Hello,

We are a start-up that inspects raw-water mains and tanks for waterworks. We need a tethered underwater inspection vehicle, piloted from the surface by camera. We plan on 12 a year, and the first ones go straight to working crews.

It must work at 200 m depth (IP68) and 500 m along the tether, in fresh water of 2 to 25 °C that people will later drink. It has to pass level through a 750 x 500 mm hatch and swim in a main of 700 mm bore. Two people lift it, so 30 kg at most.

We already have the reel and surface unit. The tether is 11 mm thick, with two 300 V DC cores, an earth and one optical fibre. The vehicle gets 850 W continuously, and half as much again for a few seconds. The stop button and insulation monitor are at the surface. Crews also haul on the tether, with snatches of 600 N.

The pilot needs to go ahead and astern at 1.5 knots, turn on the spot, and climb and dive. Sideways travel is not needed. The main view must swing from straight up to straight down, with 3x zoom and at least 2,500 lumens ahead. A second view should show the way back. We also want to carry an instrument of up to 0.7 kg, weighed in water, without trimming the vehicle afresh.

If the link fails, it must stop driving. Without power it should float up. It must warn us of a leak early.

It will hit concrete daily. Crews must be able to replace a damaged frame piece, propulsion unit or lamp on site with hand tools, without opening the electronics.

The builder is a small machine shop with one fitter. It has no moulds or press dies, and we don't want to wait for any.

---

**What the water and the walls ask**

At 200 m the water presses with 2 MPa. The other large loads are the 600 N snatch and daily bumps. A 23 kg vehicle stopped from 0.9 m/s within 5 mm takes 23 x 0.9² / 2 / 0.005 = about 1,900 N. A 7 kg electronics hull inside it pushes on its seat with about 570 N.

At 1.5 knots (0.77 m/s), with a drag area guessed at 0.1 m², the vehicle needs ½ x 1000 x 0.1 x 0.77² = 30 N. The skin of 500 m of tether may add 26 N (17.3 m², friction coefficient 0.005).

**Four thrusters on 850 W**

Two thrusters at the stern drive and steer, and two beside the hull lift. Six would add sideways travel, which nobody asked for. At 185 W each they would take 1,110 W, over the supply. Four take 740 W. With lamps and electronics the 48 V side draws 16.5 A, or 16.5 x 48 / 0.94 = 843 W from the tether.

Each 116 mm propeller sits directly on a 48 V brushless motor of 0.58 N m at 2,500 rpm, which is 152 W. At rest the seals take about 0.05 N m and the propeller the rest, for an estimated 49 N of thrust.

The shaft runs in two 608 bearings. The rear one carries the water's 100 N on the 8 mm shaft end, the thrust and the wave washer's 60 N of preload, 209 N in all. The 3 mm stainless bracket holds the shaft 69 mm from the frame, so thrust makes 49 x 0.069 = 3.4 N m, or at most 141 N of pull on one of two M4 screws 24 mm apart.

An oil-filled motor would relieve the seals, but a leak would put oil in drinking water. The cans therefore stay dry, behind two lip seals rated for 25 bar with food grease between them. A 2 mm metal ring backs the outer seal, which sees 2 MPa x 151 mm² = 300 N.

**A dry hull that opens like a drawer**

The hull is an aluminium tube, 140 mm across with a 4 mm wall. Hoop stress is 2 x 140 / 8 = 35 MPa, and 40 MPa where the seal bores leave 3.5 mm. Over the 276 mm between the end caps' spigots it should buckle near 13.5 MPa, nearly seven times the load. Acrylic would show leaks, but is about 23 times less stiff. It would need some 10 mm of wall for a factor of three, and the 116 mm tray would barely fit.

Lifting the whole hull out for service would mean removing float and straps. Instead the tube stays in the frame, and the aft cap, tray and both cameras slide out astern as one drawer. The stern ducts clear the hull by 25 mm. To open it, a crew removes eight plugs, a vent plug and four screws.

Two straps hold the tube against plastic saddles. Plastic creeps, so a 6 mm key in a notch at the tube's mouth also stops the hull, even if the straps go slack.

**A frame that is mended bar by bar**

Each side is 630 x 360 mm, of 40 x 12 mm polypropylene bars butted over 6 mm aluminium plates with M4 screws. One routed plate per side would save nine splice plates and 36 screws, but one broken bar would then scrap the whole side, and everything hung on it would have to come off. Polypropylene is slightly lighter than water, so the bars cost no foam.

**Looking up, down and back**

The bought zoom camera turns in a cradle behind the bow dome. Being dry, it needs no moving seal. Camera and cradle weigh about 0.1 kg; 10 mm off the axis that asks 0.01 N m. A 0.25 N m gearmotor through 24 and 60 teeth gives 0.6 N m, which leaves plenty for the camera's lead, and gear friction holds the angle. Its 30 rpm becomes 72°/s, run at 40°/s.

A fixed camera looks astern through its own dome. Two 1,500 lumen lamps hang under the forward beam, and a small one on the stern slat lights the way back.

**Floating level, with room for an instrument**

Foam of 200 kg/m³ sits on top and steel plates lie at the floor, so the weight hangs an estimated 44 mm below the buoyancy. An instrument bolts to the forward mid slat. The four steel plates there weigh 0.18 kg each in water, so removing them makes up for 0.7 kg.

The tether pulls on a wire bridle between two pins on aluminium rails. The bridle is flat, so a 600 N snatch puts about 700 N in each leg.

**Made without moulds**

At 12 a year, nearly everything is cut from stock:
- Frame bars and foam are routed, so they are flat shapes with simple edges and cuts.
- Hull, caps and motor housings are turned, with ports and slots milled afterwards.
- Thruster brackets, struts, clips and straps are laser-cut strips, each of one width, and bent.
- Guards are bent rod.
- Propellers are sintered from nylon powder, because their twisted blades would be slow to mill.

Motors, cameras, the rear lamp, domes, seals, bearings, wet connectors and converters are bought.

**Power, leads and leaks**

An isolated converter turns 300 V into 48 V at up to 25 A, which covers the 24.3 A of all four motor peaks. It loses about 51 W at full thrust, so it is screwed to the 8 mm tray, which passes the heat through the aft bulkhead and cap to the water. Its base should stay within 45 K of the water.

Each thruster and lamp has its own lead and plug under the aft cap. A leak strip lies on that cap's floor, with the 48 V terminations 11 mm and the 300 V ones 13 mm above the lowest point. A second probe hangs in the tube. A watchdog stops the thrusters when the link drops.

**Building and mending it**

The fitter builds and vacuum-tests each thruster first, then splices the side frames flat on a table and joins them with the slats. Thrusters go in next, then the top beams with tube and float, then lamps and guards. The drawer is wired and tested on the bench, slid in and vacuum-tested. Tow gear and a trim in fresh water come last.

A thruster comes off with two bolts and a plug, a lamp with two screws and a plug. The bow lamps' leads run under two cable ties, which must be cut and renewed.

**Check against the brief**

The model that follows still lacks the weak link, the stronger guards, the added foam and the further leak probes asked for below; all hold up its release.

- *200 m, IP68:* met by calculation for the tube; the seals and the whole vehicle are to be pressure-tested.
- *Hatch 750 x 500 mm:* met, 656 x 434 mm over guards and screw heads, held level.
- *Main of 700 mm:* met while level; frame and tether arch fit a circle of about 600 mm. With the bow up by 30°, the frame alone needs about 720 mm and rubs the wall.
- *30 kg:* met on estimate. The planning figure is 21 kg; with cables, foam and trim it comes to about 23 kg.
- *850 W:* not shown yet: the estimate of 843 W leaves only 7 W, and peaks of 24.3 A take 1,241 W against 1,275 W. Both are to be measured, and the drivers' current limits lowered if need be.
- *1.5 knots:* missed ahead with all the tether out; to be tested on a slack one, ahead and astern, in a 700 mm main, whose walls add drag. The stern pair should give 65 N against 30 N on a slack tether. With 500 m out it needs 56 N, and a bow raised by 30° leaves just 65 x cos 30° = 56 N pointing ahead, with nothing over for the added drag of a tilted frame. A weak link must hold the tether down at the stern thrust line, which should also keep the bow off the main's wall, and part when crews haul, so that the vehicle still hangs from the tow pins on top. How the tether keeps clear of the propellers and the rear view has to be worked out.
- *Turn, climb and dive:* provided; to be tested. Float and tow rail stand over about a sixth of each lift duct's bore, which costs some lift.
- *View up and down:* met in part. The camera turns 90° each way, but at both ends the dome's retainer hides what lies more than about 14° behind the line of sight. Straight down, a straight bow slat would hide most of what is left of the picture's rear half, so the middle 292 mm of it lies 50 mm farther aft, where the retainer hides it anyway. Question to the buyer: is a picture cut off at 14° enough?
- *3x zoom, 2,500 lumens:* zoom met. The LEDs give 3,000 lumens; what passes glass and bezel is to be measured, and more efficient LEDs fitted if it is under 2,500, as the supply has no watts to spare. The lamps are fixed and do not follow the tilt.
- *View of the way back:* to be tested. In a dark main the rear camera would have only stray light, so a 5 W lamp on the stern slat shines astern. The controller takes as much off the thrusters' 740 W, and off their peaks, so that the supply stays at 843 W. An instrument that needs a lead takes this lamp's port, and the way back is then dark. Question to the buyer: will it need a lead? If so, the aft cap must get another port.
- *Instrument of 0.7 kg:* met, if the four plates come off in exchange and its weight sits over the slat.
- *600 N snatch:* unproven. The 700 N a leg must be worked out through pin screws, rail screws and polypropylene beams, then pull-tested.
- *Stop on lost link, leak warning:* the stop is provided, the leak warning only in part; both are to be tested. Only the hull has leak probes: the rear camera housing, motors and lamps need them too, and the motors' and lamps' plugs need more ways for them.
- *Float up without power:* still open. Trim leaves about 1.7 N, but the foam's squeeze at 200 m, warm water and the tether's weight may use it up; the foam must be sized for them. A bump of 1,900 N in the middle of a 316 mm wide bow guard asks for rod of about 12 mm, which makes the two guards about 9 N heavier in water. They need over a litre of added foam, and room for it has to be found.
- *Daily knocks on concrete:* missed at the bow, where the guards will bend, and at the rear dome: 1,900 N amid a 4 mm hoop makes 1,900 x 78 / 8 / 6.3 = about 2,900 MPa, so it needs thicker rod too; to be tested elsewhere.
- *Water that people drink:* no housing is filled with oil; approval of the wetted materials is still to be checked.
- *Repairs on site:* met, with the electronics shut.
- *Water of 2 to 25 °C:* the converter's temperature is to be tested. Polypropylene turns brittle near 0 °C, so the frame needs a tough grade, knock-tested at 2 °C.
- *12 a year without moulds:* no piece needs a mould; the fitter's hours are still to be worked out.

The main weakness is pitch, which no thruster corrects. The tether pulls 218 mm above the stern thrust line, so 26 N of tether drag lifts the bow by about 30°. The camera can tilt to make up for it. The bow guards are light feelers: the lower one takes a set beyond about 70 N up or down. A narrow obstacle can pass between them and reach the dome. Both need thicker rod, sized for the daily bump, and uprights between them ahead of the dome, which will cost some view. The fore beam, now 12 mm thick, must grow thicker to hold such rod.

design.py (build123d, millimetres) builds the pieces and their assembly, and ends with product, the parts list, where each made piece names the folder of its shop programs. Its other words: bodies: what moves as one, the first standing still; joins: how the copies of a body hold; joints: a tree, each at 0 in the pose drawn; couples: gears, screws, belts and cables; cables: drawn only; order: each copy with the way it comes from, and how far; show: about six seconds of the product at work; yearly: how many are made in a year; spec: the ratings, loads, sizes and flows of such a product; drives: what moves each axis; tools: tool points with their payload; balances: it walks, flies, swims or balances. Part 1 of 4:

FILE: design.py
"""Tethered inspection ROV: open frame, one pressure hull, four ducted thrusters and a tilting camera. +x is starboard, +y forward."""
import math
from collections import defaultdict
from typing import NamedTuple

from build123d import *
from build123d.topology import SkipClean


X, Y, Z = Vector(1, 0, 0), Vector(0, 1, 0), Vector(0, 0, 1)
SIDES = PORT, STARBOARD = -1, 1
COARSE = {2: 0.4, 2.5: 0.45, 3: 0.5, 4: 0.7, 5: 0.8, 6: 1, 8: 1.25}
CLEAR = {2.5: 2.9, 3: 3.4, 4: 4.5, 5: 5.5, 6: 6.6}
SINK = {4: 9, 6: 13.5}  # countersinks for ISO 10642
FIT, HULL_FIT = 0.06, 0.1  # play of a sealed spigot, the middle of H8/f7
PRESS, SLIDE = 0.006, 0.012  # a ball bearing's ring: tight (k5, N7), or free to slide in its seat (H7)
EDGE = 0.5  # chamfers and lead-ins
BLACK, ANODISED, RUBBER = "#14171d plastic", "black anodised", "black rubber"

# Side frames: flat bars, butted over splice plates
FRAME_L, FRAME_H, FRAME_W = 630, 360, 430
BAR_W, BAR_T, CORNER_R, CORNER_LEG, RIM_R = 40, 12, 70, 45, 2
INSIDE_X = FRAME_W / 2 - BAR_T
RAIL_END, POST_END = FRAME_L / 2 - CORNER_R - CORNER_LEG, CORNER_R + CORNER_LEG
POST_Y, UPRIGHT_Y = (FRAME_L - BAR_W) / 2, 112
FORE_RAIL_Z, AFT_RAIL_Z = 230, 176
GROUP = 18  # side of each square of four screws
SPLICE_W, SPLICE_T = 32, 6
ANGLE_LEG, ANGLE_RISE, ANGLE_SCREWS = 40, 19, (18, 32)

# Cross members, guards and trim
SLAT_L, SLAT_T, END_SLAT_W, END_SLAT_Y = 388, 20, 50, 215
BOW_SLAT_W, BOW_SLAT_Y, BOW_NOTCH_W = 90, 195, 292  # notched in front, out of the picture of a camera that looks straight down
END_SLAT_Z, MID_SLAT_Z = BAR_W / 2 - ANGLE_RISE + SPLICE_T, BAR_W - ANGLE_RISE + SPLICE_T
BEAM_L, BEAM_Z = 405, FRAME_H - BAR_W + ANGLE_RISE
DECK_Z = BEAM_Z + BAR_T
GUARD_D, GUARD_X, GUARD_R, GUARD_TAIL = 5, 158, 10, 9
GUARD_HOLE_D = 6.5  # leaves room for the spacing of the bent legs, and a washer covers each mouth
STAY_L, STAY_T, STAY_GAP = 46, 16, 7  # carries the upper guard halfway along its legs
STAY_HOLE_D = 4.8  # ISO 273 coarse for M4, so that each stay follows its leg
LOWER_GUARD_Y, UPPER_GUARD_Y = 336, 320
TRIM_L, TRIM_W, TRIM_T, TRIM_Y = 32, 30, 6, 40
BALLAST_L, BALLAST_W, BALLAST_T, BALLAST_SCREW_X = 40, 90, 4, 18
KEEL_WEIGHT_L, KEEL_WEIGHT_T, KEEL_WEIGHTS, KEEL_SCREW_X = 130, 5, 4, 50  # a stack under each mid slat

# Thruster: z runs along its shaft, from 0 at the duct's outlet
THRUSTER_X, STERN_Y, STERN_Z, LIFT_Z = 134, -312, 178, 334
DUCT_D, DUCT_WALL, DUCT_L, DUCT_SCREW_Z = 124, 2.5, 45, -39
PROP_D, PROP_PITCH, BLADES, HUB_D, HUB_L, HUB_Z = 116, 60, 3, 18, 15, -26
BLADE_SECTIONS = [(6, 13, 6), (15, 19, 4.8), (28, 29, 3), (42, 33, 2), (59, 34, 1.5)]  # radius, chord, thickness
CAN_D, CAN_FRONT, CAN_BACK, NOSE_TIP_D, NOSE_TIP, TAIL_END = 52, -70, -164, 22, -28, -170
SEAT_D, SEAT_L, CAN_SCREW = 45, 18, 6  # cap seats and their screws
MOUTH_D, MOUTH_L = 46, 8.5  # wider than the O-ring, which so passes the screw holes untouched
STATOR_D, STATOR_BORE, STACK_L, STACK_BACK, WINDING_D, WINDING_L = 44, 25, 36, -132, 40, 6  # frameless motor
SHAFT_D, ROTOR_SEAT_D, SHAFT_COLLAR_D, SHAFT_TIP, SHAFT_THREAD, THREAD_RELIEF = 8, 10, 12, -2, 5, (3.8, 1.5)
HUB_SEAT_D, HUB_NIP = 7, 0.1  # the nut's washer nips the hub by this much and then bottoms on the shaft
CHROME = 0.03  # hard chrome on the seals' track
BEARING_D, BEARING_W, FRONT_BEARING = 22, 7, -59  # 608
REAR_BEARING = CAN_BACK + SEAT_L - BEARING_W
WAVE_T = 1  # preload washer as fitted, 2 free
OUTER_SEAL, INNER_SEAL, BACKUP_T, GREASE_GAP = (16, 5), (14, 4), 2, 1.5  # lip seals, across and wide, each on a metal floor
ANODE_D, ANODE_L = 12, 12  # on each motor and each hull cap
PIN_D, PIN_L, PIN_Z = 2.5, 14, HUB_Z + 2.5  # drive pin
LEAD_D, LEAD_OFFSET = 6, 15.5
STRUT_T, STRUT_W, STRUT_SLOPE, STRUT_FOOT, BEND_R = 3, 10, 55, 10.5, 4
COLLAR_D, COLLAR_W, COLLAR_SLIT, COLLAR_PITCH = 62, 8, 2, 29
LUG_H, LUG_END, LUG_SCREW, LUG_FIXING = 16, 53, 37.5, 48  # one screw pinches, the other holds the bracket
SHELF_T, SHELF_W, SHELF_EDGE, SHELF_DROP, SHELF_TAIL, SHELF_SCREWS = 3, 52, 32, 3, 14, 24
STERN_SHELF_Y = -205

# O-ring glands: width and depth of a radial groove by cord, and the land that a face seal lies round
GLAND = {2: (2.7, 1.55), 3.5: (4.2, 2.8)}
LAND_H = 1.5
O_RINGS = {"Motor O-ring": (41.5, 2), "Housing O-ring": (66.5, 2), "Hull O-ring": (126.5, 3.5), "Bow dome O-ring": (114, 2),
           "Rear dome O-ring": (88, 2), "Lamp O-ring": (36, 2), "Bulkhead O-ring": (128.5, 2)}

# Hull: z runs forward along its axis, y points down. At 200 m the tube bears 35 MPa, and a seventh of what buckles it.
HULL_Z, HULL_D, HULL_BORE, HULL_AFT, HULL_FORE = 260, 140, 132, -136, 200
SPIGOT_D, SPIGOT_L, SPIGOT_BORE, SPIGOT_SCREW, SPIGOT_GROOVES = 133, 30, 110, 6, (12, 20.5)
TUBE_MOUTH_D, TUBE_MOUTH_L = 134.6, 9  # the O-rings pass the screw holes untouched
AFT_CAP_L, AFT_WALL, BOW_RING_L, BOW_BORE = 76, 12, 28, 100
BOW_STEP = 7  # the bow ring's narrow bore begins here, and leaves 4.5 of wall round the anode's hole
AFT_SCREW_ANGLES, BOW_SCREW_ANGLES = (0, 60, 120, 180), (30, 150, 270)  # where a key reaches with the float on
PRY_W, PRY_DEPTH = 3, 4  # two opposed slots in each cap's shoulder
PORT_FLAT, PORT_X, AFT_ROWS, BOW_ROW, BOW_FLAT_W = 62, 24, (-56, -32, -12), 13, 22  # room for a socket spanner 22 across
EARTH_R, LUG_ARM, LUG_BARREL = 43, 8, 9  # earth screw and its ring terminal
AFT_ANODE_R, AFT_ANODE_ANGLE = 60, 30
BOW_DOME_D, BOW_DOME_WALL, BOW_FLANGE_D, BOW_FLANGE_T, BOW_LIP, BOW_SCREW_R, TILT_Y = 110, 5, 120, 7, 4, 65, 252
POD_D, POD_L, POD_BORE, POD_RIM_D, POD_RIM_T = 96, 54, 74, 120, 5
POD_SPIGOT_D, POD_SPIGOT_L, POD_FLOOR, POD_SCREW_R, POD_WAY_D = 70, 7, 7, 24, 16
REAR_DOME_D, REAR_DOME_WALL, REAR_FLANGE_D, REAR_FLANGE_T, REAR_LIP, REAR_SCREW_R, REAR_DOME_RISE = 82, 4, 94, 4, 3, 54, 4.5
HOOP_D, HOOP_SQUARE, HOOP_R, HOOP_REACH, HOOP_TAIL = 4, 78, 8, 49, 12
REAR_CAMERA_SCREWS, SPACER_L = 28, 35
SADDLE_T, SADDLE_HORN, SADDLE_SCREW_X = 30, 25, 36  # a saddle is as wide as the hull, and its horns end this far over the axis
STRAP_T, STRAP_W = 1.5, 24
DRAW_GAP, DRAW_SCREW_X = 3, 81  # between a strap's feet and the beam, and the M6 screws that draw them up
PAD_W, PAD_T, PAD_SCREW = 15, 10, 6  # the tapped pad under each foot, and its screw from the inboard edge
LINER_T, LINER_SQUEEZE = 2, 0.2  # the liner grips the tube
NOTCH_W, NOTCH_DEPTH = 16.5, 6.5  # in the tube's aft mouth, outside the seals
KEY_W, KEY_T, KEY_PLAY, KEY_SCREW_X, KEY_SCREW_DROP = 64, 6, 0.5, 26, 6.5  # the plate whose tongue lies in that notch
PROBE_Y, PROBE_W, PROBE_T, PROBE_ARC, DRAIN_W = -179, 8, 1.5, 28, 10  # leak strip on the aft cap's floor, and that cap's drain

# Tray and electronics
BULKHEAD_D, BULKHEAD_T, BULKHEAD_SCREW_R = 131, 6, 59.5
BULKHEAD_SQUEEZE, WINDOW_D, WINDOW_R = 0.25, 22, 48  # an O-ring on the bow bulkhead's rim carries the tray's front in the tube
TRAY_L, TRAY_W, TRAY_T, TRAY_DROP, TRAY_SCREW_X, HEAT_SCREW_X = 254, 116, 8, 11, 42, 14
TRAY_AFT = HULL_AFT + SPIGOT_L + BULKHEAD_T
TRAY_Z = HULL_Z - TRAY_DROP - TRAY_T / 2
GROMMET_X, GROMMET_Y, GROMMET_D, GROMMET_BORE = 40, 31, 20, 16
STANDOFF_D, STANDOFF_L, BOARD_T, BOARD_CORNER = 4.2, 14, 1.6, 2
DRIVER_SIZE, DRIVER_SCREWS, DRIVER_X, DRIVER_YS = (54, 58), (46, 50), 28, (-69, -8)
CONTROL_SIZE, CONTROL_SCREWS, CONTROL_Y = (104, 104), (96, 96), 93
FILTER_SIZE, FILTER_SCREWS, FILTER_Y = (50, 36, 22), 60, 54
BRICK_SIZE, BRICK_SCREWS, BRICK_Y = (61, 117, 13), (50.8, 106.7), -39  # full brick, at the tray's cooled end
LINK_SIZE, LINK_SCREWS, LINK_Y, LINK_FOOT = (64, 44, 35), (56, 36), 124, 23  # on tall feet, so that its plugs go in under the filter
LINK_PORT_PITCH, LINK_PORT_DROP = 14, 29.5

# Camera tilt: measured from its axis
CHEEK_X, CHEEK_T, CHEEK_H, CHEEK_NOSE_R, CHEEK_SHOULDER, CHEEK_SCREW_Z = 22, 6, 50, 12, 3, 20
CHEEK_L = TILT_Y - (TRAY_AFT + TRAY_L + BULKHEAD_T)
CRADLE_W, CRADLE_WALL, CRADLE_BACK, CRADLE_FRONT, CRADLE_FLOOR, CRADLE_TOP = 41, 5, 10, 22, 19, 7
CAMERA_W, CAMERA_SCREW_Y, STOP_R = 30, (-4, 10), 18
AXLE_D, AXLE_PRESS, AXLE_COLLAR_D, AXLE_END, AXLE_FLAT, AXLE_FLAT_FROM = 6, 0.08, 8, 42, 2.4, 28  # the pressed end is knurled
TILT_BEARING_D, TILT_BEARING_W = 13, 5  # 686
MODULE, WHEEL_TEETH, PINION_TEETH, BACKLASH, GEAR_W, GEAR_HUB_D, GEAR_HUB_L, GEAR_X = 1, 60, 24, 0.08, 5, 14, 6, 31
GEAR_CENTRES = MODULE * (WHEEL_TEETH + PINION_TEETH) / 2
MOTOR_D, MOTOR_L, MOTOR_SHAFT_D, MOTOR_SHAFT_FLAT, MOTOR_SHAFT_L, MOTOR_SCREWS = 20, 41, 4, 1.5, 20, 15
POT_SCREWS = [(-14, -8), (-14, 8)]

# Lamps: z runs forward from the back face
LAMP_X, LAMP_Y, LAMP_Z, LAMP_BACK = 165, 124, 301, 8
LAMP_L, LAMP_HEAD_D, LAMP_HEAD_L, LAMP_POCKET_D, LAMP_POCKET, LAMP_SCREW_R, LAMP_LEAD_OFFSET = 32, 58, 12, 32, 8, 25, 12
GLASS_D, GLASS_T, BEZEL_LIP = 42, 4, 3
GLASS_LIFT, GLASS_LAND = 1.6, 1.4  # the O-ring is squeezed 20% in air, and 30% once depth has seated the glass
LAMP_CLAMP_W, LAMP_FOOT, LAMP_FIXINGS, LAMP_PINCH = 10, (8, 43), (17, 33), 37  # inboard from the lamp's axis
REAR_LAMP_D, REAR_LAMP_L, REAR_LAMP_RISE, REAR_LAMP_FOOT, REAR_LAMP_SCREW_X = 26, 40, 15, (48, 20, 4), 18  # on the stern slat

# Float and tow gear
FLOAT_W, FLOAT_H, FLOAT_AFT, FLOAT_FORE, FLOAT_R, FLOAT_EDGE = 183.6, 48, -228, 160, 6, 2
FLOAT_REBATE, FLOAT_TAPER = 6, 9
KEEL_R, KEEL_L = 72.5, 90
MIDDLE_KEEL, ARCH_KEEL, AFT_KEEL = (140, 56, 52), (FLOAT_W, 145, 38), (176, 145, KEEL_L)  # foam: width, depth, length
BOW_KEEL, BOW_KEEL_Y = (FLOAT_W, 110, 90), 226  # under the float's nose, and its front
CHEEK_SPAN, CHEEK_DEPTH, CHEEK_GAP, KEEL_FILLET = 260, 87, 100, 12  # its cheeks, which run on beside the hull
CHEEK_NOSE_W, CHEEK_BEVEL, CHEEK_SLOPE = 170, 40, 24  # they narrow out of the lamps' beams, and their tops fall
WING_W, WING_H, WING_L, WING_Y, WING_Z, WING_SLOPE = 100, 63, 59, -140, 241, 22  # two a side over the stern thrusters
TOW_RAIL_L, TOW_RAIL_H, TOW_RAIL_T, TOW_RAIL_X, TOW_RAIL_SCREWS = 256, FLOAT_H - FLOAT_REBATE, 10, 97, 12
TOW_PIN_Y, TOW_PIN_Z = -47, DECK_Z + TOW_RAIL_H  # on top of the rails, where the taut rope meets no edge
CLIP_T, CLIP_W, CLIP_FOOT, CLIP_LIP, CLIP_SCREW_X, CLIP_SCREWS = 1.5, 26, 16, 18, 115, 14
BUSH_D, BUSH_L, BUSH_BORE, BUSH_FLANGE_D, BUSH_FLANGE_T = 10, 6.5, 5.2, 15, 1.5
TOW_FACE_X = TOW_RAIL_X + TOW_RAIL_T / 2
ROPE_D, ROPE_APEX, ROPE_NECK, ROPE_BEND, ROPE_SLEEVE = 3, (-92, 398), 12, 15, 22
SHACKLE_D, SHACKLE_L, SHACKLE_RISE = 6, 21, 40
TETHER_D, MESH_T, MESH_PITCH, MESH_CELLS = 11, 0.9, 11.5, 28
TIE_W, TIE_T, TIE_ANGLE, TIE_YS = 7.6, 1.5, 60, (45, -25)  # they keep tether and lamp leads out of the ducts
GRIP_ARC = [(0, -196, 467), (58, -418, 533), (130, -522, 659)]  # mouth, a point on the way, end of the taped tail


# ---------------------------------------------------------------- features that many pieces share

class Drilling(NamedTuple):
    """One hole. With a pitch it is tapped; a blind one ends in the drill's point."""
    at: Vector
    along: Vector
    d: float
    depth: float
    pitch: float = 0
    blind: bool = False
    reamed: bool = False
    sink: float = 0

    @property
    def drill_d(self):
        return round((self.d - self.pitch) * 20) / 20

    @property
    def drill_depth(self):
        return self.depth + 2 * self.pitch * self.blind


def plain(at, d, depth, along=-Z, **more):
    return Drilling(Vector(at), along, d, depth, **more)


def tapped(at, d, depth, along=-Z, pitch=None, **more):
    return Drilling(Vector(at), along, d, depth, pitch or COARSE[d], **more)


def spot(origin, z=Z, x=None):
    """The place whose z and x point these ways."""
    return Location(Plane(origin, x_dir=x, z_dir=z))


def polar(r, degrees, z=0):
    return Vector(r * math.cos(math.radians(degrees)), r * math.sin(math.radians(degrees)), z)


def around(count, first=0):
    return [first + 360 * k / count for k in range(count)]


def corners(w, h, x=0, y=0):
    return [(x + i * w / 2, y + j * h / 2) for i in (-1, 1) for j in (-1, 1)]


def half_section(points):
    """The face to revolve about z, from (radius, z) points."""
    return Face(Wire.make_polygon([(r, 0, z) for r, z in points]))


def drill(holes):
    """Cuts the holes from the part that is being built."""
    tools = []
    for h in holes:
        r, core = h.d / 2, h.drill_d / 2
        mouth = [(h.sink / 2, 0), (r, h.sink / 2 - r)] if h.sink else [(r, 0)]
        runout = [(core, h.depth), (core, h.drill_depth)] if h.pitch and h.blind else []
        tip = h.drill_depth + h.blind * core / math.tan(math.radians(59))
        tools.append(spot(h.at, h.along) * Solid.revolve(half_section([(0, 0), *mouth, (r, h.depth), *runout, (0, tip)]), 360, Axis.Z))
    add(tools, mode=Mode.SUBTRACT)


def turned(profile, holes=()):
    with BuildPart() as part:
        revolve(half_section(profile), Axis.Z)
        if holes:
            drill(holes)
    return part.part


def plate(length, width, thickness, holes, corner=0):
    with BuildPart() as part:
        with BuildSketch():
            RectangleRounded(length, width, corner) if corner else Rectangle(length, width)
        extrude(amount=thickness)
        drill(holes)
    return part.part


def groove(r, z, cord, way=1):
    """Points of a radial O-ring groove that begins at z."""
    width, depth = GLAND[cord]
    return [(r, z), (r - depth, z), (r - depth, z + way * width), (r, z + way * width)]


class Strip(NamedTuple):
    """Bent sheet of one width. Its first flat lies on z = 0 from x = 0.

    A positive bend (angle, inside radius) folds up; holes are (flat, along, across, d, tapped).
    """
    t: float
    width: float
    flats: list
    bends: list
    holes: list
    corner: float = 3

    def starts(self):
        """Where each flat begins, on the underside."""
        here, out = Location(), []
        for flat, (angle, r) in zip(self.flats, self.bends):
            out.append(here)
            centre = r + self.t if angle > 0 else -r
            here = here * Pos(flat, 0, centre) * Rot(0, -angle, 0) * Pos(0, 0, -centre)
        return out + [here]

    def drillings(self):
        starts = self.starts()
        return [(tapped if tap else plain)(point(starts[k], (s, y, self.t)), d, self.t, way(starts[k], -Z))
                for k, s, y, d, tap in self.holes]


def point(place, p):
    return (place * Pos(p)).position


def way(place, v):
    return point(place, v) - place.position


def bent(strip):
    starts = strip.starts()
    section = lambda place: place * Face.make_rect(strip.width, strip.t, Plane((0, 0, strip.t / 2), x_dir=Y, z_dir=X))
    with BuildPart() as part:
        for start, flat in zip(starts, strip.flats):
            extrude(section(start), flat, way(start, X))
        for start, flat, (angle, r) in zip(starts, strip.flats, strip.bends):
            centre = point(start, (flat, 0, r + strip.t if angle > 0 else -r))
            add(Solid.revolve(section(start * Pos(flat, 0, 0)), abs(angle), Axis(centre, -Y if angle > 0 else Y)))
        tips = [point(end, (0, s * strip.width / 2, strip.t / 2)) for end in (starts[0], starts[-1] * Pos(strip.flats[-1], 0, 0))
                for s in SIDES]
        fillet([part.edges().sort_by(lambda e: (e.center() - tip).length)[0] for tip in tips], strip.corner)
        drill(strip.drillings())
    return part.part


class Hoop(NamedTuple):
    """A U of rod with both legs threaded; the legs begin at y = 0."""
    d: float
    width: float
    leg: float
    r: float
    thread: float


def hoop(u):
    with BuildPart() as part:
        with BuildLine():
            FilletPolyline((-u.width / 2, 0), (-u.width / 2, u.leg), (u.width / 2, u.leg), (u.width / 2, 0), radius=u.r)
        with BuildSketch(Plane((-u.width / 2, 0, 0), z_dir=Y)):
            Circle(u.d / 2)
        sweep()
    return part.part


def hexagon(across_flats, z=0):
    return Face(Wire.make_polygon([polar(across_flats / math.sqrt(3), a, z) for a in around(6)]))


# ---------------------------------------------------------------- frame

# Middles of the screw groups on a side frame, as (y, z).
# An angle is a splice that also carries a cross member; its shelf lies below (-1) or above.
SPLICES = [(-RAIL_END, FRAME_H - BAR_W / 2)] + [(s * POST_Y, z) for s in SIDES for z in (POST_END, FRAME_H - POST_END)]
SPLICES += [(s * (UPRIGHT_Y - BAR_W / 2), FORE_RAIL_Z) for s in SIDES]
SPLICES += [(-UPRIGHT_Y - BAR_W / 2, AFT_RAIL_Z), (BAR_W / 2 - POST_Y, AFT_RAIL_Z)]
ANGLES = [(s * y, z, shelf) for s in SIDES
          for y, z, shelf in ((RAIL_END, BAR_W / 2, -1), (UPRIGHT_Y, BAR_W, -1), (UPRIGHT_Y, FRAME_H - BAR_W, 1))]
ANGLES += [(RAIL_END, FRAME_H - BAR_W / 2, 1)]
SPLICE_SCREWS = [p for y, z, *_ in SPLICES + ANGLES for p in corners(GROUP, GROUP, y, z)]
TRIM_SCREWS = corners(GROUP, GROUP, TRIM_Y, BAR_W / 2)
STERN_SHELF_SCREWS = [(STERN_SHELF_Y + s * SHELF_SCREWS / 2, STERN_Z - SHELF_DROP) for s in SIDES]
LIFT_SHELF_SCREWS = [(-SHELF_DROP, FORE_RAIL_Z + s * SHELF_SCREWS / 2) for s in SIDES]

BARS = {  # middle y, middle z, length, upright
    "Top rail": (0, FRAME_H - BAR_W / 2, 2 * RAIL_END, False),
    "Bottom rail": (0, BAR_W / 2, 2 * RAIL_END, False),
    "Bow post": (POST_Y, FRAME_H / 2, FRAME_H - 2 * POST_END, True),
    "Stern post": (-POST_Y, FRAME_H / 2, FRAME_H - 2 * POST_END, True),
    "Fore upright": (UPRIGHT_Y, FRAME_H / 2, FRAME_H - 2 * BAR_W, True),
    "Aft upright": (-UPRIGHT_Y, FRAME_H / 2, FRAME_H - 2 * BAR_W, True),
    "Fore rail": (0, FORE_RAIL_Z, 2 * UPRIGHT_Y - BAR_W, False),
    "Aft rail": (-(POST_Y + UPRIGHT_Y) / 2, AFT_RAIL_Z, POST_Y - UPRIGHT_Y - BAR_W, False),
}


def bar_holes(name):
    y0, z0, length, upright = BARS[name]
    spots = [(z - z0, y0 - y) if upright else (y - y0, z - z0)
             for y, z in SPLICE_SCREWS + TRIM_SCREWS + STERN_SHELF_SCREWS + LIFT_SHELF_SCREWS]
    return [plain((u, v, BAR_T), CLEAR[4], BAR_T) for u, v in spots if abs(u) < length / 2 and abs(v) < BAR_W / 2]


RIM_SIDES = {"Top rail": 1, "Bottom rail": -1, "Bow post": -1, "Stern post": 1}  # the edge that lies on the frame's rounded rim


def on_rim(name, p):
    """Whether a point of a bar or corner lies on the frame's rim."""
    if name in BARS:
        return p.Y * RIM_SIDES.get(name, 0) > BAR_W / 2 - 0.01
    return math.hypot(max(p.X, 0), max(p.Y, 0)) > CORNER_R - 0.01


def round_rim(part, name):
    fillet([e for e in part.edges() if on_rim(name, e @ 0.5) and abs((e % 0.5).Z) < 0.5], RIM_R)


def frame_bar(name):
    with BuildPart() as part:
        with BuildSketch():
            Rectangle(BARS[name][2], BAR_W)
        extrude(amount=BAR_T)
        if name in RIM_SIDES:
            round_rim(part, name)
        drill(bar_holes(name))
    return part.part


def make_top_rail():
    return frame_bar("Top rail")


def make_bottom_rail():
    return frame_bar("Bottom rail")


def make_bow_post():
    return frame_bar("Bow post")


def make_stern_post():
    return frame_bar("Stern post")


def make_fore_upright():
    return frame_bar("Fore upright")


def make_aft_upright():
    return frame_bar("Aft upright")


def make_fore_rail():
    return frame_bar("Fore rail")


def make_aft_rail():
    return frame_bar("Aft rail")


CORNER_HOLES = [plain((*(GROUP / 2 - CORNER_LEG, CORNER_R - BAR_W / 2 + s * GROUP / 2)[::leg], BAR_T), CLEAR[4], BAR_T) for leg in SIDES
                for s in SIDES]


def make_frame_corner():
    with BuildPart() as part:
        with BuildSketch():
            with BuildLine():
                outer, inner = (FilletPolyline((-CORNER_LEG, r), (r, r), (r, -CORNER_LEG), radius=r) for r in (CORNER_R, CORNER_R - BAR_W))
                Line(outer @ 0, inner @ 0)
                Line(outer @ 1, inner @ 1)
            make_face()
        extrude(amount=BAR_T, dir=Z)
        round_rim(part, "Frame corner")
        drill(CORNER_HOLES)
    return part.part


SPLICE_HOLES = [tapped((x, y, SPLICE_T), 4, SPLICE_T) for x, y in corners(GROUP, GROUP)]


def make_splice_plate():
    return plate(SPLICE_W, SPLICE_W, SPLICE_T, SPLICE_HOLES, 3)


ANGLE_HOLES = [tapped((0, y, z), 4, SPLICE_T, X) for y, z in corners(GROUP, GROUP, ANGLE_RISE)]
ANGLE_HOLES += [tapped((x, 0, 0), 4, SPLICE_T, Y) for x in ANGLE_SCREWS]


def make_angle_bracket():
    with BuildPart() as part:
        with BuildSketch():
            Rectangle(ANGLE_LEG, SPLICE_T, align=Align.MIN)
            Rectangle(SPLICE_T, ANGLE_LEG, align=Align.MIN)
        extrude(amount=SPLICE_W / 2, both=True)
        drill(ANGLE_HOLES)
    return part.part


def end_screws(y=0):
    """Where a cross member is screwed to its two angles."""
    return [(s * (INSIDE_X - x), y) for s in SIDES for x in ANGLE_SCREWS]


def through(spots, size, thickness):
    return [plain((x, y, thickness), CLEAR[size], thickness) for x, y in spots]


def guard_holes(width, thickness):
    return [plain((s * GUARD_X, width / 2, thickness / 2), GUARD_HOLE_D, width, -Y) for s in SIDES]


KEEL_SCREWS = [(s * KEEL_SCREW_X, 0) for s in SIDES]
MID_SLAT_HOLES = through(end_screws(), 4, SLAT_T) + through(KEEL_SCREWS, 6, SLAT_T)
STERN_SLAT_HOLES = through(end_screws(END_SLAT_Y - RAIL_END), 4, SLAT_T)
STERN_SLAT_HOLES += [tapped((s * REAR_LAMP_SCREW_X, 0, SLAT_T), 4, SLAT_T) for s in SIDES]
BALLAST_SCREWS = [(s * BALLAST_SCREW_X, (BAR_W - BOW_SLAT_W) / 2) for s in SIDES]
BOW_SLAT_HOLES = through(end_screws(RAIL_END - BOW_SLAT_Y), 4, SLAT_T) + through(BALLAST_SCREWS, 6, SLAT_T)
BOW_SLAT_HOLES += guard_holes(BOW_SLAT_W, SLAT_T)


def make_mid_slat():
    return plate(SLAT_L, BAR_W, SLAT_T, MID_SLAT_HOLES)


def make_stern_slat():
    return plate(SLAT_L, END_SLAT_W, SLAT_T, STERN_SLAT_HOLES)


def make_bow_slat():
    """Its ends carry the lower guard; its middle is as wide as a mid slat."""
    with BuildPart() as part:
        with BuildSketch():
            Rectangle(SLAT_L, BOW_SLAT_W)
            with Locations((0, BAR_W - BOW_SLAT_W / 2)):
                RectangleRounded(BOW_NOTCH_W, 2 * BOW_SLAT_W, 6, align=(Align.CENTER, Align.MIN), mode=Mode.SUBTRACT)
        extrude(amount=SLAT_T)
        drill(BOW_SLAT_HOLES)
    return part.part


TOW_RAIL_SPOTS, CLIP_SPOTS = corners(2 * TOW_RAIL_X, TOW_RAIL_SCREWS), corners(2 * CLIP_SCREW_X, CLIP_SCREWS)
LAMP_SPOTS = [(s * (LAMP_X - x), LAMP_Y - UPRIGHT_Y) for s in SIDES for x in LAMP_FIXINGS]
AFT_BEAM_HOLES = through(end_screws() + TOW_RAIL_SPOTS + CLIP_SPOTS, 4, BAR_T)
AFT_BEAM_HOLES += [plain((s * x, 0, BAR_T), CLEAR[d], BAR_T, sink=SINK[d])
                   for x, d in ((SADDLE_SCREW_X, 4), (DRAW_SCREW_X, 6)) for s in SIDES]
FORE_BEAM_HOLES = AFT_BEAM_HOLES + through(LAMP_SPOTS, 4, BAR_T) + guard_holes(BAR_W, BAR_T)


def make_aft_beam():
    return plate(BEAM_L, BAR_W, BAR_T, AFT_BEAM_HOLES)


def make_fore_beam():
    return plate(BEAM_L, BAR_W, BAR_T, FORE_BEAM_HOLES)


LOWER_GUARD_FROM, UPPER_GUARD_FROM = BOW_SLAT_Y - BOW_SLAT_W / 2 - GUARD_TAIL, UPRIGHT_Y - BAR_W / 2 - GUARD_TAIL
LOWER_GUARD = Hoop(GUARD_D, 2 * GUARD_X, LOWER_GUARD_Y - LOWER_GUARD_FROM, GUARD_R, BOW_SLAT_W + 2 * GUARD_TAIL)
UPPER_GUARD = Hoop(GUARD_D, 2 * GUARD_X, UPPER_GUARD_Y - UPPER_GUARD_FROM, GUARD_R, BAR_W + 2 * GUARD_TAIL)


STAY_X, GUARD_Z = INSIDE_X - STAY_GAP - STAY_L / 2, BEAM_Z + BAR_T / 2
STAY_HOLES = [plain((INSIDE_X - x - STAY_X, 0, STAY_T), STAY_HOLE_D, STAY_T) for x in ANGLE_SCREWS]
STAY_HOLES += [plain((GUARD_X - STAY_X, SPLICE_W / 2, STAY_T / 2), CLEAR[GUARD_D], SPLICE_W, -Y)]


def make_guard_stay():
    return plate(STAY_L, SPLICE_W, STAY_T, STAY_HOLES)


# The guards are light feelers of cold-drawn rod: pushed up or down, the lower takes a set beyond about 70 N and the upper beyond 120 N
def make_lower_guard():
    return hoop(LOWER_GUARD)


def make_upper_guard():
    return hoop(UPPER_GUARD)


TRIM_HOLES = [tapped((x, y, TRIM_T), 4, TRIM_T) for x, y in corners(GROUP, GROUP)]
BALLAST_HOLES = [tapped((x, 0, BALLAST_T), 6, BALLAST_T) for x, _ in BALLAST_SCREWS]


def make_trim_weight():
    return plate(TRIM_L, TRIM_W, TRIM_T, TRIM_HOLES)


def make_bow_weight():
    return plate(BALLAST_W, BALLAST_L, BALLAST_T, BALLAST_HOLES)


KEEL_WEIGHT_HOLES = through(KEEL_SCREWS, 6, KEEL_WEIGHT_T)


def make_keel_weight():
    """A payload goes on top of the forward mid slat, on the same two bolts, and as many plates come off as it weighs in water."""
    return plate(KEEL_WEIGHT_L, BAR_W, KEEL_WEIGHT_T, KEEL_WEIGHT_HOLES)


# ---------------------------------------------------------------- thruster

CAN_R, SEAT_R, PLUG_R = CAN_D / 2, SEAT_D / 2, (SEAT_D - FIT) / 2
NOSE_SCREW_Z, TAIL_SCREW_Z, STACK_FRONT = CAN_FRONT - CAN_SCREW, CAN_BACK + CAN_SCREW, STACK_BACK + STACK_L
NOSE_BACK, TAIL_FRONT = CAN_FRONT - SEAT_L, CAN_BACK + SEAT_L
CAP_GROOVE = 12  # from a cap's shoulder to its O-ring groove
MOUTH_R, PILOT_R = MOUTH_D / 2, (MOUTH_D - 2 * FIT) / 2
BEARING_SEAT_R, JOURNAL_R = (BEARING_D + SLIDE) / 2, (SHAFT_D + PRESS) / 2
TRACK_R = SHAFT_D / 2 - 0.01 - CHROME  # the seals' track, h8 once it is chromed: the front bearing passes it without scoring it
GLUE_R, STOP_RING_R = STATOR_D / 2 + 0.03, WINDING_D / 2 + 0.5

CAN_MOUTH = [(CAN_R, 0), (MOUTH_R + EDGE, 0), (MOUTH_R, 1.5), (MOUTH_R, MOUTH_L), (SEAT_R, MOUTH_L + 2), (SEAT_R, SEAT_L + 1)]
CAN_PROFILE = [*((r, CAN_BACK + z) for r, z in CAN_MOUTH), (STOP_RING_R, TAIL_FRONT + 1), (STOP_RING_R, STACK_BACK), (GLUE_R, STACK_BACK),
               (GLUE_R, NOSE_BACK - 2), *((r, CAN_FRONT - z) for r, z in reversed(CAN_MOUTH))]
CAN_HOLES = [plain(polar(CAN_R, a, z), CLEAR[3], CAN_R - SEAT_R + 1, polar(-1, a)) for z in (NOSE_SCREW_Z, TAIL_SCREW_Z) for a in around(3)]


def make_motor_can():
    return turned(CAN_PROFILE, CAN_HOLES)


def cap_plug(shoulder, sense):
    """Points of a motor cap's spigot, from its shoulder to its end."""
    step, end = shoulder + sense * (MOUTH_L - 0.2), shoulder + sense * SEAT_L
    return [(PILOT_R, shoulder), (PILOT_R, step), (PLUG_R, step), *groove(PLUG_R, shoulder + sense * CAP_GROOVE, 2, sense),
            (PLUG_R, end - sense), (PLUG_R - EDGE, end)]


def cap_screws(z):
    return [tapped(polar(PILOT_R, a, z), 3, 7, polar(-1, a), blind=True) for a in around(3)]


OUTER_SEAL_R, INNER_SEAL_R, RELIEF_R, WAY_R = OUTER_SEAL[0] / 2, INNER_SEAL[0] / 2, BEARING_D / 2 - 1.5, SHAFT_D / 2 + 0.5
BACKUP_STEP = NOSE_TIP - 1 - OUTER_SEAL[1] - BACKUP_T
SEAL_FLOOR = BACKUP_STEP - GREASE_GAP - INNER_SEAL[1]
FRONT_SEAT = FRONT_BEARING + BEARING_W + WAVE_T
NOSE_PROFILE = [(OUTER_SEAL_R + EDGE, NOSE_TIP), (NOSE_TIP_D / 2, NOSE_TIP), (CAN_R, CAN_FRONT + 4), (CAN_R, CAN_FRONT),
                *cap_plug(CAN_FRONT, -1), (BEARING_D / 2 + EDGE, NOSE_BACK), (BEARING_D / 2 + EDGE, FRONT_BEARING - 1),
                (BEARING_SEAT_R, FRONT_BEARING), (BEARING_SEAT_R, FRONT_SEAT), (RELIEF_R, FRONT_SEAT), (RELIEF_R, SEAL_FLOOR - 6),
                (WAY_R, SEAL_FLOOR - 6), (WAY_R, SEAL_FLOOR), (INNER_SEAL_R, SEAL_FLOOR), (INNER_SEAL_R, BACKUP_STEP - 1),
                (INNER_SEAL_R + 0.3, BACKUP_STEP), (OUTER_SEAL_R, BACKUP_STEP), (OUTER_SEAL_R, NOSE_TIP - 1)]
NOSE_HOLES = cap_screws(NOSE_SCREW_Z)


def make_motor_nose():
    return turned(NOSE_PROFILE, NOSE_HOLES)


BACKUP_BORE, BACKUP_R = SHAFT_D + 0.5, OUTER_SEAL_R - 0.03
BACKUP_PROFILE = [(BACKUP_BORE / 2, 0), (BACKUP_R, 0), (BACKUP_R, BACKUP_T), (BACKUP_BORE / 2, BACKUP_T)]


def make_backup_ring():
    """Takes the 300 N that 200 m of water put on the outer seal to a step in the nose."""
    return turned(BACKUP_PROFILE)


def lead_port(at, wall, way_d=LEAD_D + 0.5):
    """An M10 x 1 thread in a back face, and the way on for a lead or for air."""
    return [plain(at, way_d, wall, Z), tapped(at, 10, 9, Z, pitch=1, blind=True)]


def anode_seat(at, along):
    return tapped(at, 4, 9.5, along, blind=True)


TAIL_PROFILE = [(0, TAIL_END), (CAN_R - 3, TAIL_END), (CAN_R, TAIL_END + 3), (CAN_R, CAN_BACK), *cap_plug(CAN_BACK, 1),
                (BEARING_D / 2 + EDGE, TAIL_FRONT), (BEARING_SEAT_R, TAIL_FRONT - EDGE), (BEARING_SEAT_R, REAR_BEARING),
                (RELIEF_R, REAR_BEARING), (RELIEF_R, REAR_BEARING - 2), (0, REAR_BEARING - 2)]
TAIL_PORT, TEST_PORT, TAIL_ANODE = polar(LEAD_OFFSET, 180, TAIL_END), polar(LEAD_OFFSET, 60, TAIL_END), anode_seat((0, 0, TAIL_END), Z)
TAIL_HOLES = cap_screws(TAIL_SCREW_Z) + lead_port(TAIL_PORT, TAIL_FRONT - TAIL_END) + [TAIL_ANODE]
TAIL_HOLES += lead_port(TEST_PORT, TAIL_FRONT - TAIL_END, 3)  # for the vacuum test of the closed motor


def make_tail_cap():
    return turned(TAIL_PROFILE, TAIL_HOLES)


# The rear bearing takes the water's 100 N on the shaft's end; the wave washer ahead of the front one takes up the lengths of can and caps
SHAFT_SHOULDER, TRACK_END = REAR_BEARING + BEARING_W, FRONT_SEAT + 1
# The pin's hole lies in the hub's seat, which is thinner than the seals' lips: they first touch the shaft on the cone behind it
SHAFT_NECK, HUB_SEAT_R, TRACK_START = HUB_Z + HUB_L - HUB_NIP, HUB_SEAT_D / 2 - 0.02, HUB_Z - 1.5
THREAD_R, NECK_R, THREAD_END = SHAFT_THREAD / 2, THREAD_RELIEF[0] / 2, SHAFT_NECK + THREAD_RELIEF[1]
SHAFT_PROFILE = [(0, SHAFT_TIP), (NECK_R, SHAFT_TIP), (THREAD_R, SHAFT_TIP - 0.6), (THREAD_R, THREAD_END), (NECK_R, THREAD_END),
                 (NECK_R, SHAFT_NECK), (HUB_SEAT_R - 0.15, SHAFT_NECK), (HUB_SEAT_R, SHAFT_NECK - EDGE), (HUB_SEAT_R, HUB_Z),
                 (TRACK_R, TRACK_START), (TRACK_R, TRACK_END), (JOURNAL_R, TRACK_END - 1),
                 (JOURNAL_R, FRONT_BEARING), (SHAFT_COLLAR_D / 2, FRONT_BEARING), (SHAFT_COLLAR_D / 2, STACK_FRONT),
                 (ROTOR_SEAT_D / 2 - 0.02, STACK_FRONT), (ROTOR_SEAT_D / 2 - 0.02, SHAFT_SHOULDER + 0.3),
                 (ROTOR_SEAT_D / 2 - 0.3, SHAFT_SHOULDER), (JOURNAL_R, SHAFT_SHOULDER), (JOURNAL_R, REAR_BEARING + EDGE),
                 (SHAFT_D / 2 - EDGE, REAR_BEARING), (0, REAR_BEARING)]
SHAFT_HOLES = [plain((0, HUB_SEAT_R, PIN_Z), PIN_D, 2 * HUB_SEAT_R, -Y, reamed=True)]
HUB_HOLES = [plain((0, 0, HUB_Z + HUB_L), HUB_SEAT_D + 0.05, HUB_L, reamed=True)]


def make_propeller_shaft():
    return turned(SHAFT_PROFILE, SHAFT_HOLES)


def propeller(hand):
    """Three broad blades of even pitch, cropped to the duct; hand is 1 for a right-handed screw."""
    with BuildPart() as blade:
        for r, chord, thick in BLADE_SECTIONS:
            with BuildSketch(Plane.YZ.offset(r)):
                SlotOverall(chord, thick, rotation=hand * math.degrees(math.atan(PROP_PITCH / (2 * math.pi * r))))
        loft()
        Cylinder(PROP_D / 2, 2 * HUB_L, mode=Mode.INTERSECT)
    with BuildPart() as part:
        with Locations((0, 0, HUB_Z + HUB_L / 2)):
            Cylinder(HUB_D / 2, HUB_L)
            with PolarLocations(0, BLADES):
                add(blade.part)
        drill(HUB_HOLES)
        with BuildSketch(Plane.XY.offset(HUB_Z)):
            Rectangle(PIN_D + 0.1, PIN_L + 0.6)
        extrude(amount=PIN_Z + PIN_D / 2 - HUB_Z, mode=Mode.SUBTRACT)
    return part.part


def make_right_propeller():
    return propeller(1)


def make_left_propeller():
    return propeller(-1)


DUCT_R, DUCT_BORE_R = DUCT_D / 2, DUCT_D / 2 - DUCT_WALL
DUCT_PROFILE = [(DUCT_BORE_R + EDGE, 0), (DUCT_R - EDGE, 0), (DUCT_R, -2), (DUCT_R, 1 - DUCT_L), (DUCT_R - EDGE, -DUCT_L),
                (DUCT_BORE_R + 1, -DUCT_L), (DUCT_BORE_R, 2 - DUCT_L), (DUCT_BORE_R, -1)]
DUCT_HOLES = [plain(polar(DUCT_R, a, DUCT_SCREW_Z), CLEAR[3], DUCT_WALL + 1, polar(-1, a)) for a in around(3)]


def make_duct():
    return turned(DUCT_PROFILE, DUCT_HOLES)


STRUT_FROM, STRUT_JOG = NOSE_SCREW_Z - 4, polar(2 * BEND_R + STRUT_T, STRUT_SLOPE)
STRUT_RISE = math.sqrt(DUCT_BORE_R ** 2 - (STRUT_W / 2) ** 2) - STRUT_T - CAN_R
STRUT_ARM = (STRUT_RISE - STRUT_JOG.length + STRUT_JOG.X) / math.sin(math.radians(STRUT_SLOPE))
STRUT_TOP = STRUT_FROM + STRUT_FOOT + STRUT_JOG.Y + polar(STRUT_ARM, STRUT_SLOPE).X
STRUT = Strip(STRUT_T, STRUT_W, [STRUT_FOOT, STRUT_ARM, STRUT_FOOT], [(STRUT_SLOPE, BEND_R), (-STRUT_SLOPE, BEND_R)],
              [(0, NOSE_SCREW_Z - STRUT_FROM, 0, CLEAR[3], False), (2, DUCT_SCREW_Z - STRUT_TOP, 0, 3, True)], 2)


def make_duct_strut():
    return bent(STRUT)


LUG_T = (LUG_H - COLLAR_SLIT) / 2
COLLAR_HOLES = [plain((LUG_SCREW, LUG_H / 2, 0), CLEAR[4], LUG_T, -Y), tapped((LUG_SCREW, -LUG_H / 2, 0), 4, LUG_T, Y)]
COLLAR_HOLES += [tapped((LUG_FIXING, LUG_H / 2, 0), 4, LUG_H, -Y)]


def collar_outline():
    with BuildSketch() as outline:
        Circle(COLLAR_D / 2)
        RectangleRounded(LUG_END, LUG_H, 1, align=(Align.MIN, Align.CENTER))
        fillet(outline.vertices().filter_by_position(Axis.X, CAN_R, COLLAR_D / 2), 2.5)
    return outline.sketch


def make_clamp_collar():
    outline = collar_outline()
    with BuildPart() as part:
        with BuildSketch():
            add(outline)
            Circle(CAN_R, mode=Mode.SUBTRACT)
            Rectangle(LUG_END, COLLAR_SLIT, align=(Align.MIN, Align.CENTER), mode=Mode.SUBTRACT)
        extrude(amount=COLLAR_W / 2, both=True)
        drill(COLLAR_HOLES)
    return part.part


SHELF_LEG = LUG_H / 2 - BEND_R + SHELF_DROP
SHELF = Strip(SHELF_T, SHELF_W, [INSIDE_X - THRUSTER_X - SHELF_EDGE - SHELF_T - BEND_R, SHELF_LEG + SHELF_TAIL], [(-90, BEND_R)],
              [(0, x - SHELF_EDGE, s * COLLAR_PITCH / 2, CLEAR[4], False) for x in (LUG_SCREW, LUG_FIXING) for s in SIDES]
              + [(1, SHELF_LEG, s * SHELF_SCREWS / 2, CLEAR[4], False) for s in SIDES])


def make_thruster_bracket():
    """From a middle rail to the two collars of a thruster."""
    return bent(SHELF)

# ---------------------------------------------------------------- hull

HULL_R, HULL_L, SPIGOT_R = HULL_D / 2, HULL_FORE - HULL_AFT, (SPIGOT_D - HULL_FIT) / 2
TUBE_MOUTH_R, HULL_PILOT_R = TUBE_MOUTH_D / 2, (TUBE_MOUTH_D - 2 * HULL_FIT) / 2
TUBE_END = [(HULL_R, EDGE), (HULL_R - EDGE, 0), (TUBE_MOUTH_R + EDGE, 0), (TUBE_MOUTH_R, 1.5), (TUBE_MOUTH_R, TUBE_MOUTH_L),
            (SPIGOT_D / 2, TUBE_MOUTH_L + 2.5), (SPIGOT_D / 2, SPIGOT_L + 1), (HULL_BORE / 2, SPIGOT_L + 3)]
TUBE_PROFILE = TUBE_END + [(r, HULL_L - z) for r, z in reversed(TUBE_END)]
AFT_TUBE_HOLES, BOW_TUBE_HOLES = ([plain(polar(HULL_R, a, z), CLEAR[4], HULL_R - HULL_BORE / 2, polar(-1, a)) for a in angles]
                                  for z, angles in ((SPIGOT_SCREW, AFT_SCREW_ANGLES), (HULL_L - SPIGOT_SCREW, BOW_SCREW_ANGLES)))
TUBE_HOLES = AFT_TUBE_HOLES + BOW_TUBE_HOLES


def make_hull_tube():
    with BuildPart() as part:
        revolve(half_section(TUBE_PROFILE), Axis.Z)
        with Locations((0, -HULL_R, 0)):
            Box(NOTCH_W, NOTCH_W, 2 * NOTCH_DEPTH, mode=Mode.SUBTRACT)
        drill(TUBE_HOLES)
    return part.part


def hull_spigot(sense):
    """Points of an end cap's spigot with its two O-ring grooves, from the shoulder at z = 0 round to the bore."""
    points = [(HULL_R, -EDGE), (HULL_R - EDGE, 0), (HULL_PILOT_R, 0), (HULL_PILOT_R, TUBE_MOUTH_L - 0.2), (SPIGOT_R, TUBE_MOUTH_L - 0.2),
              *(p for z in SPIGOT_GROOVES for p in groove(SPIGOT_R, z, 3.5)),
              (SPIGOT_R, SPIGOT_L - 2), (SPIGOT_R - 0.7, SPIGOT_L), (SPIGOT_BORE / 2 + EDGE, SPIGOT_L), (SPIGOT_BORE / 2, SPIGOT_L - EDGE)]
    return [(r, sense * z) for r, z in points]


def spigot_screws(sense, angles):
    return [tapped(polar(HULL_PILOT_R, a, sense * SPIGOT_SCREW), 4, 6.5, polar(-1, a), blind=True) for a in angles]


def hull_port(x, z, d=10, pitch=1):
    return tapped((x, PORT_FLAT, z), d, PORT_FLAT - 40, -Y, pitch=pitch)


AFT_FLOOR, POD_SEAT = AFT_WALL - AFT_CAP_L, POD_SPIGOT_L + 0.2 - AFT_CAP_L
AFT_CAP_PROFILE = [(POD_SPIGOT_D / 2 + EDGE, -AFT_CAP_L), (HULL_R - 3, -AFT_CAP_L), (HULL_R, 3 - AFT_CAP_L), *hull_spigot(1),
                   (SPIGOT_BORE / 2, AFT_FLOOR), (POD_WAY_D / 2 + 5, AFT_FLOOR), (POD_WAY_D / 2 + 5, POD_SEAT),
                   (POD_SPIGOT_D / 2, POD_SEAT), (POD_SPIGOT_D / 2, 1.5 - AFT_CAP_L)]
# Every wet lead plugs into the aft cap. Its rows, from aft: stern thrusters and tether; lift thrusters and depth sensor; the three lamps
THRUSTER_PORTS, LAMP_PORTS = ([hull_port(s * PORT_X, z) for z in rows for s in SIDES] for rows in (AFT_ROWS[:2], AFT_ROWS[2:]))
TETHER_PORT, SENSOR_PORT, REAR_LAMP_PORT = hull_port(0, AFT_ROWS[0], 16, 1.5), hull_port(0, AFT_ROWS[1]), hull_port(0, AFT_ROWS[2])
AFT_PORTS = THRUSTER_PORTS + LAMP_PORTS + [TETHER_PORT, SENSOR_PORT, REAR_LAMP_PORT]
AFT_FLAT = (-AFT_CAP_L, EDGE)  # it runs out through the shoulder, so that a socket spanner goes onto the front row
BULKHEAD_SEATS = [tapped(polar(BULKHEAD_SCREW_R, a, SPIGOT_L), 4, 9.5, blind=True) for a in around(6)]
POD_SCREW_HOLES = [plain(polar(POD_SCREW_R, a, AFT_FLOOR), CLEAR[4], AFT_FLOOR - POD_SEAT) for a in around(4)]
EARTH_HOLE, AFT_ANODE = tapped((0, -EARTH_R, AFT_FLOOR), 4, 6.4, blind=True), anode_seat(polar(AFT_ANODE_R, AFT_ANODE_ANGLE, -AFT_CAP_L), Z)
AFT_CAP_HOLES = spigot_screws(1, AFT_SCREW_ANGLES) + BULKHEAD_SEATS + POD_SCREW_HOLES + [EARTH_HOLE, AFT_ANODE]


def cut_pry_slots(sense):
    """Open at both ends, so that a blade goes in from below."""
    with Locations([(s * HULL_R, 0, -sense * PRY_W / 2) for s in SIDES]):
        Box(2 * PRY_DEPTH, HULL_R, PRY_W, mode=Mode.SUBTRACT)


def cut_port_flat(z0, z1):
    with Locations((0, PORT_FLAT, z0)):
        Box(HULL_D, HULL_R, z1 - z0, align=(Align.CENTER, Align.MIN, Align.MIN), mode=Mode.SUBTRACT)


def make_aft_cap():
    with BuildPart() as part:
        revolve(half_section(AFT_CAP_PROFILE), Axis.Z)
        cut_port_flat(*AFT_FLAT)
        cut_pry_slots(1)
        drill(AFT_CAP_HOLES + AFT_PORTS)
    return part.part


def window_seat(bore, window_d, z, land=LAND_H):
    """Points of the land that a window lies on, from the bore out to the face at z; its O-ring lies round the land."""
    return [(bore / 2, z + land), (window_d / 2 - 3, z + land), (window_d / 2 - 3, z)]


def retainer(outside, opening, window_d, window_t, lip, lift=LAND_H):
    """Points of the ring that holds a window on its land."""
    recess, step = window_d / 2 + 0.15, lift + window_t
    return [(recess + 0.3, 0), (outside / 2, 0), (outside / 2, step + lip - 1), (outside / 2 - 1, step + lip),
            (opening / 2 + EDGE, step + lip), (opening / 2, step + lip - EDGE), (opening / 2, step), (recess, step), (recess, 0.3)]


BOW_RING_PROFILE = [*window_seat(BOW_BORE, BOW_FLANGE_D, BOW_RING_L), (HULL_R, BOW_RING_L), *hull_spigot(-1),
                    (SPIGOT_BORE / 2, BOW_STEP), (BOW_BORE / 2, BOW_STEP)]
VENT_PORT, BOW_ANODE = hull_port(0, BOW_ROW), anode_seat((PORT_X, PORT_FLAT, BOW_ROW), -Y)
BOW_FLAT = (BOW_ROW - BOW_FLAT_W / 2, BOW_ROW + BOW_FLAT_W / 2)
BOW_RING_HOLES = spigot_screws(-1, BOW_SCREW_ANGLES) + [tapped(polar(BOW_SCREW_R, a, BOW_RING_L), 4, 9, blind=True) for a in around(6)]


def make_bow_ring():
    with BuildPart() as part:
        revolve(half_section(BOW_RING_PROFILE), Axis.Z)
        cut_port_flat(*BOW_FLAT)
        cut_pry_slots(-1)
        drill(BOW_RING_HOLES + [VENT_PORT, BOW_ANODE])
    return part.part


BOW_RETAINER_T = LAND_H + BOW_FLANGE_T + BOW_LIP
BOW_RETAINER_PROFILE = retainer(HULL_D, BOW_DOME_D + 1, BOW_FLANGE_D, BOW_FLANGE_T, BOW_LIP)
BOW_RETAINER_HOLES = [plain(polar(BOW_SCREW_R, a, BOW_RETAINER_T), CLEAR[4], BOW_RETAINER_T) for a in around(6)]


def make_bow_retainer():
    return turned(BOW_RETAINER_PROFILE, BOW_RETAINER_HOLES)


# The rear camera housing: z runs aft from the aft cap's face
POD_PLUG_R, POD_GROOVE, POD_RECESS_D, POD_RECESS = (POD_SPIGOT_D - FIT) / 2, -2, 88, (POD_FLOOR + 2, POD_L - 7)
POD_PROFILE = [*window_seat(POD_BORE, REAR_FLANGE_D, POD_L), (POD_RIM_D / 2, POD_L), (POD_RIM_D / 2, POD_L - POD_RIM_T),
               (POD_D / 2, POD_L - POD_RIM_T), (POD_D / 2, EDGE), (POD_D / 2 - EDGE, 0), (POD_PLUG_R, 0),
               *groove(POD_PLUG_R, POD_GROOVE, 2, -1), (POD_PLUG_R, 1 - POD_SPIGOT_L), (POD_PLUG_R - EDGE, -POD_SPIGOT_L),
               (POD_WAY_D / 2, -POD_SPIGOT_L), (POD_WAY_D / 2, POD_FLOOR), (POD_BORE / 2, POD_FLOOR), (POD_BORE / 2, POD_RECESS[0]),
               *((POD_RECESS_D / 2, z) for z in POD_RECESS), (POD_BORE / 2, POD_RECESS[1])]
HOOP_LEGS = corners(HOOP_SQUARE, HOOP_SQUARE)
POD_HOLES = [tapped(polar(POD_SCREW_R, a, -POD_SPIGOT_L), 4, 10.5, Z, blind=True) for a in around(4)]
POD_HOLES += [tapped((x, y, POD_FLOOR), 3, 7, blind=True) for x, y in corners(REAR_CAMERA_SCREWS, REAR_CAMERA_SCREWS)]
POD_HOLES += [tapped(polar(REAR_SCREW_R, a, POD_L), 3, POD_RIM_T) for a in around(4)]
POD_HOLES += [plain((x, y, POD_L), CLEAR[HOOP_D], POD_RIM_T) for x, y in HOOP_LEGS]


def make_rear_housing():
    return turned(POD_PROFILE, POD_HOLES)


REAR_RETAINER_T = LAND_H + REAR_FLANGE_T + REAR_LIP
REAR_RETAINER_PROFILE = retainer(POD_RIM_D, REAR_DOME_D + 1, REAR_FLANGE_D, REAR_FLANGE_T, REAR_LIP)
REAR_RETAINER_HOLES = [plain(polar(REAR_SCREW_R, a, REAR_RETAINER_T), CLEAR[3], REAR_RETAINER_T) for a in around(4)]
REAR_RETAINER_HOLES += through(HOOP_LEGS, HOOP_D, REAR_RETAINER_T)


def make_rear_retainer():
    return turned(REAR_RETAINER_PROFILE, REAR_RETAINER_HOLES)


GUARD_HOOP = Hoop(HOOP_D, HOOP_SQUARE, HOOP_TAIL + HOOP_REACH, HOOP_R, HOOP_TAIL + REAR_RETAINER_T + 5)


def make_guard_hoop():
    return hoop(GUARD_HOOP)


# A saddle's z runs away from the vehicle's middle; the aft one's outer face lies in line with the floor of the tube's notch
SADDLE_H, SADDLE_Y = BEAM_Z - HULL_Z, -HULL_AFT - NOTCH_DEPTH - SADDLE_T
KEY_SCREWS = [(s * KEY_SCREW_X, SADDLE_H - KEY_SCREW_DROP) for s in SIDES]
SADDLE_HOLES = [tapped((s * SADDLE_SCREW_X, SADDLE_H, UPRIGHT_Y - SADDLE_Y), 4, 14.5, -Y, blind=True) for s in SIDES]
SADDLE_HOLES += [tapped((x, y, SADDLE_T), 4, 20.5, blind=True) for x, y in KEY_SCREWS]


def make_hull_saddle():
    """Its horns back the beam to within 11 of the straps' screws, so that the clamp closes on the tube and hardly bends the beam."""
    with BuildPart() as part:
        with BuildSketch():
            with Locations((0, SADDLE_HORN)):
                Rectangle(HULL_D, SADDLE_H - SADDLE_HORN, align=(Align.CENTER, Align.MIN))
            Circle(HULL_R, mode=Mode.SUBTRACT)
        extrude(amount=SADDLE_T)
        drill(SADDLE_HOLES)
    return part.part


KEY_HOLES = [plain((x, y, KEY_T), CLEAR[4], KEY_T, sink=SINK[4]) for x, y in KEY_SCREWS]
KEY_FOOT = KEY_SCREWS[0][1] - 2 * KEY_SCREW_DROP
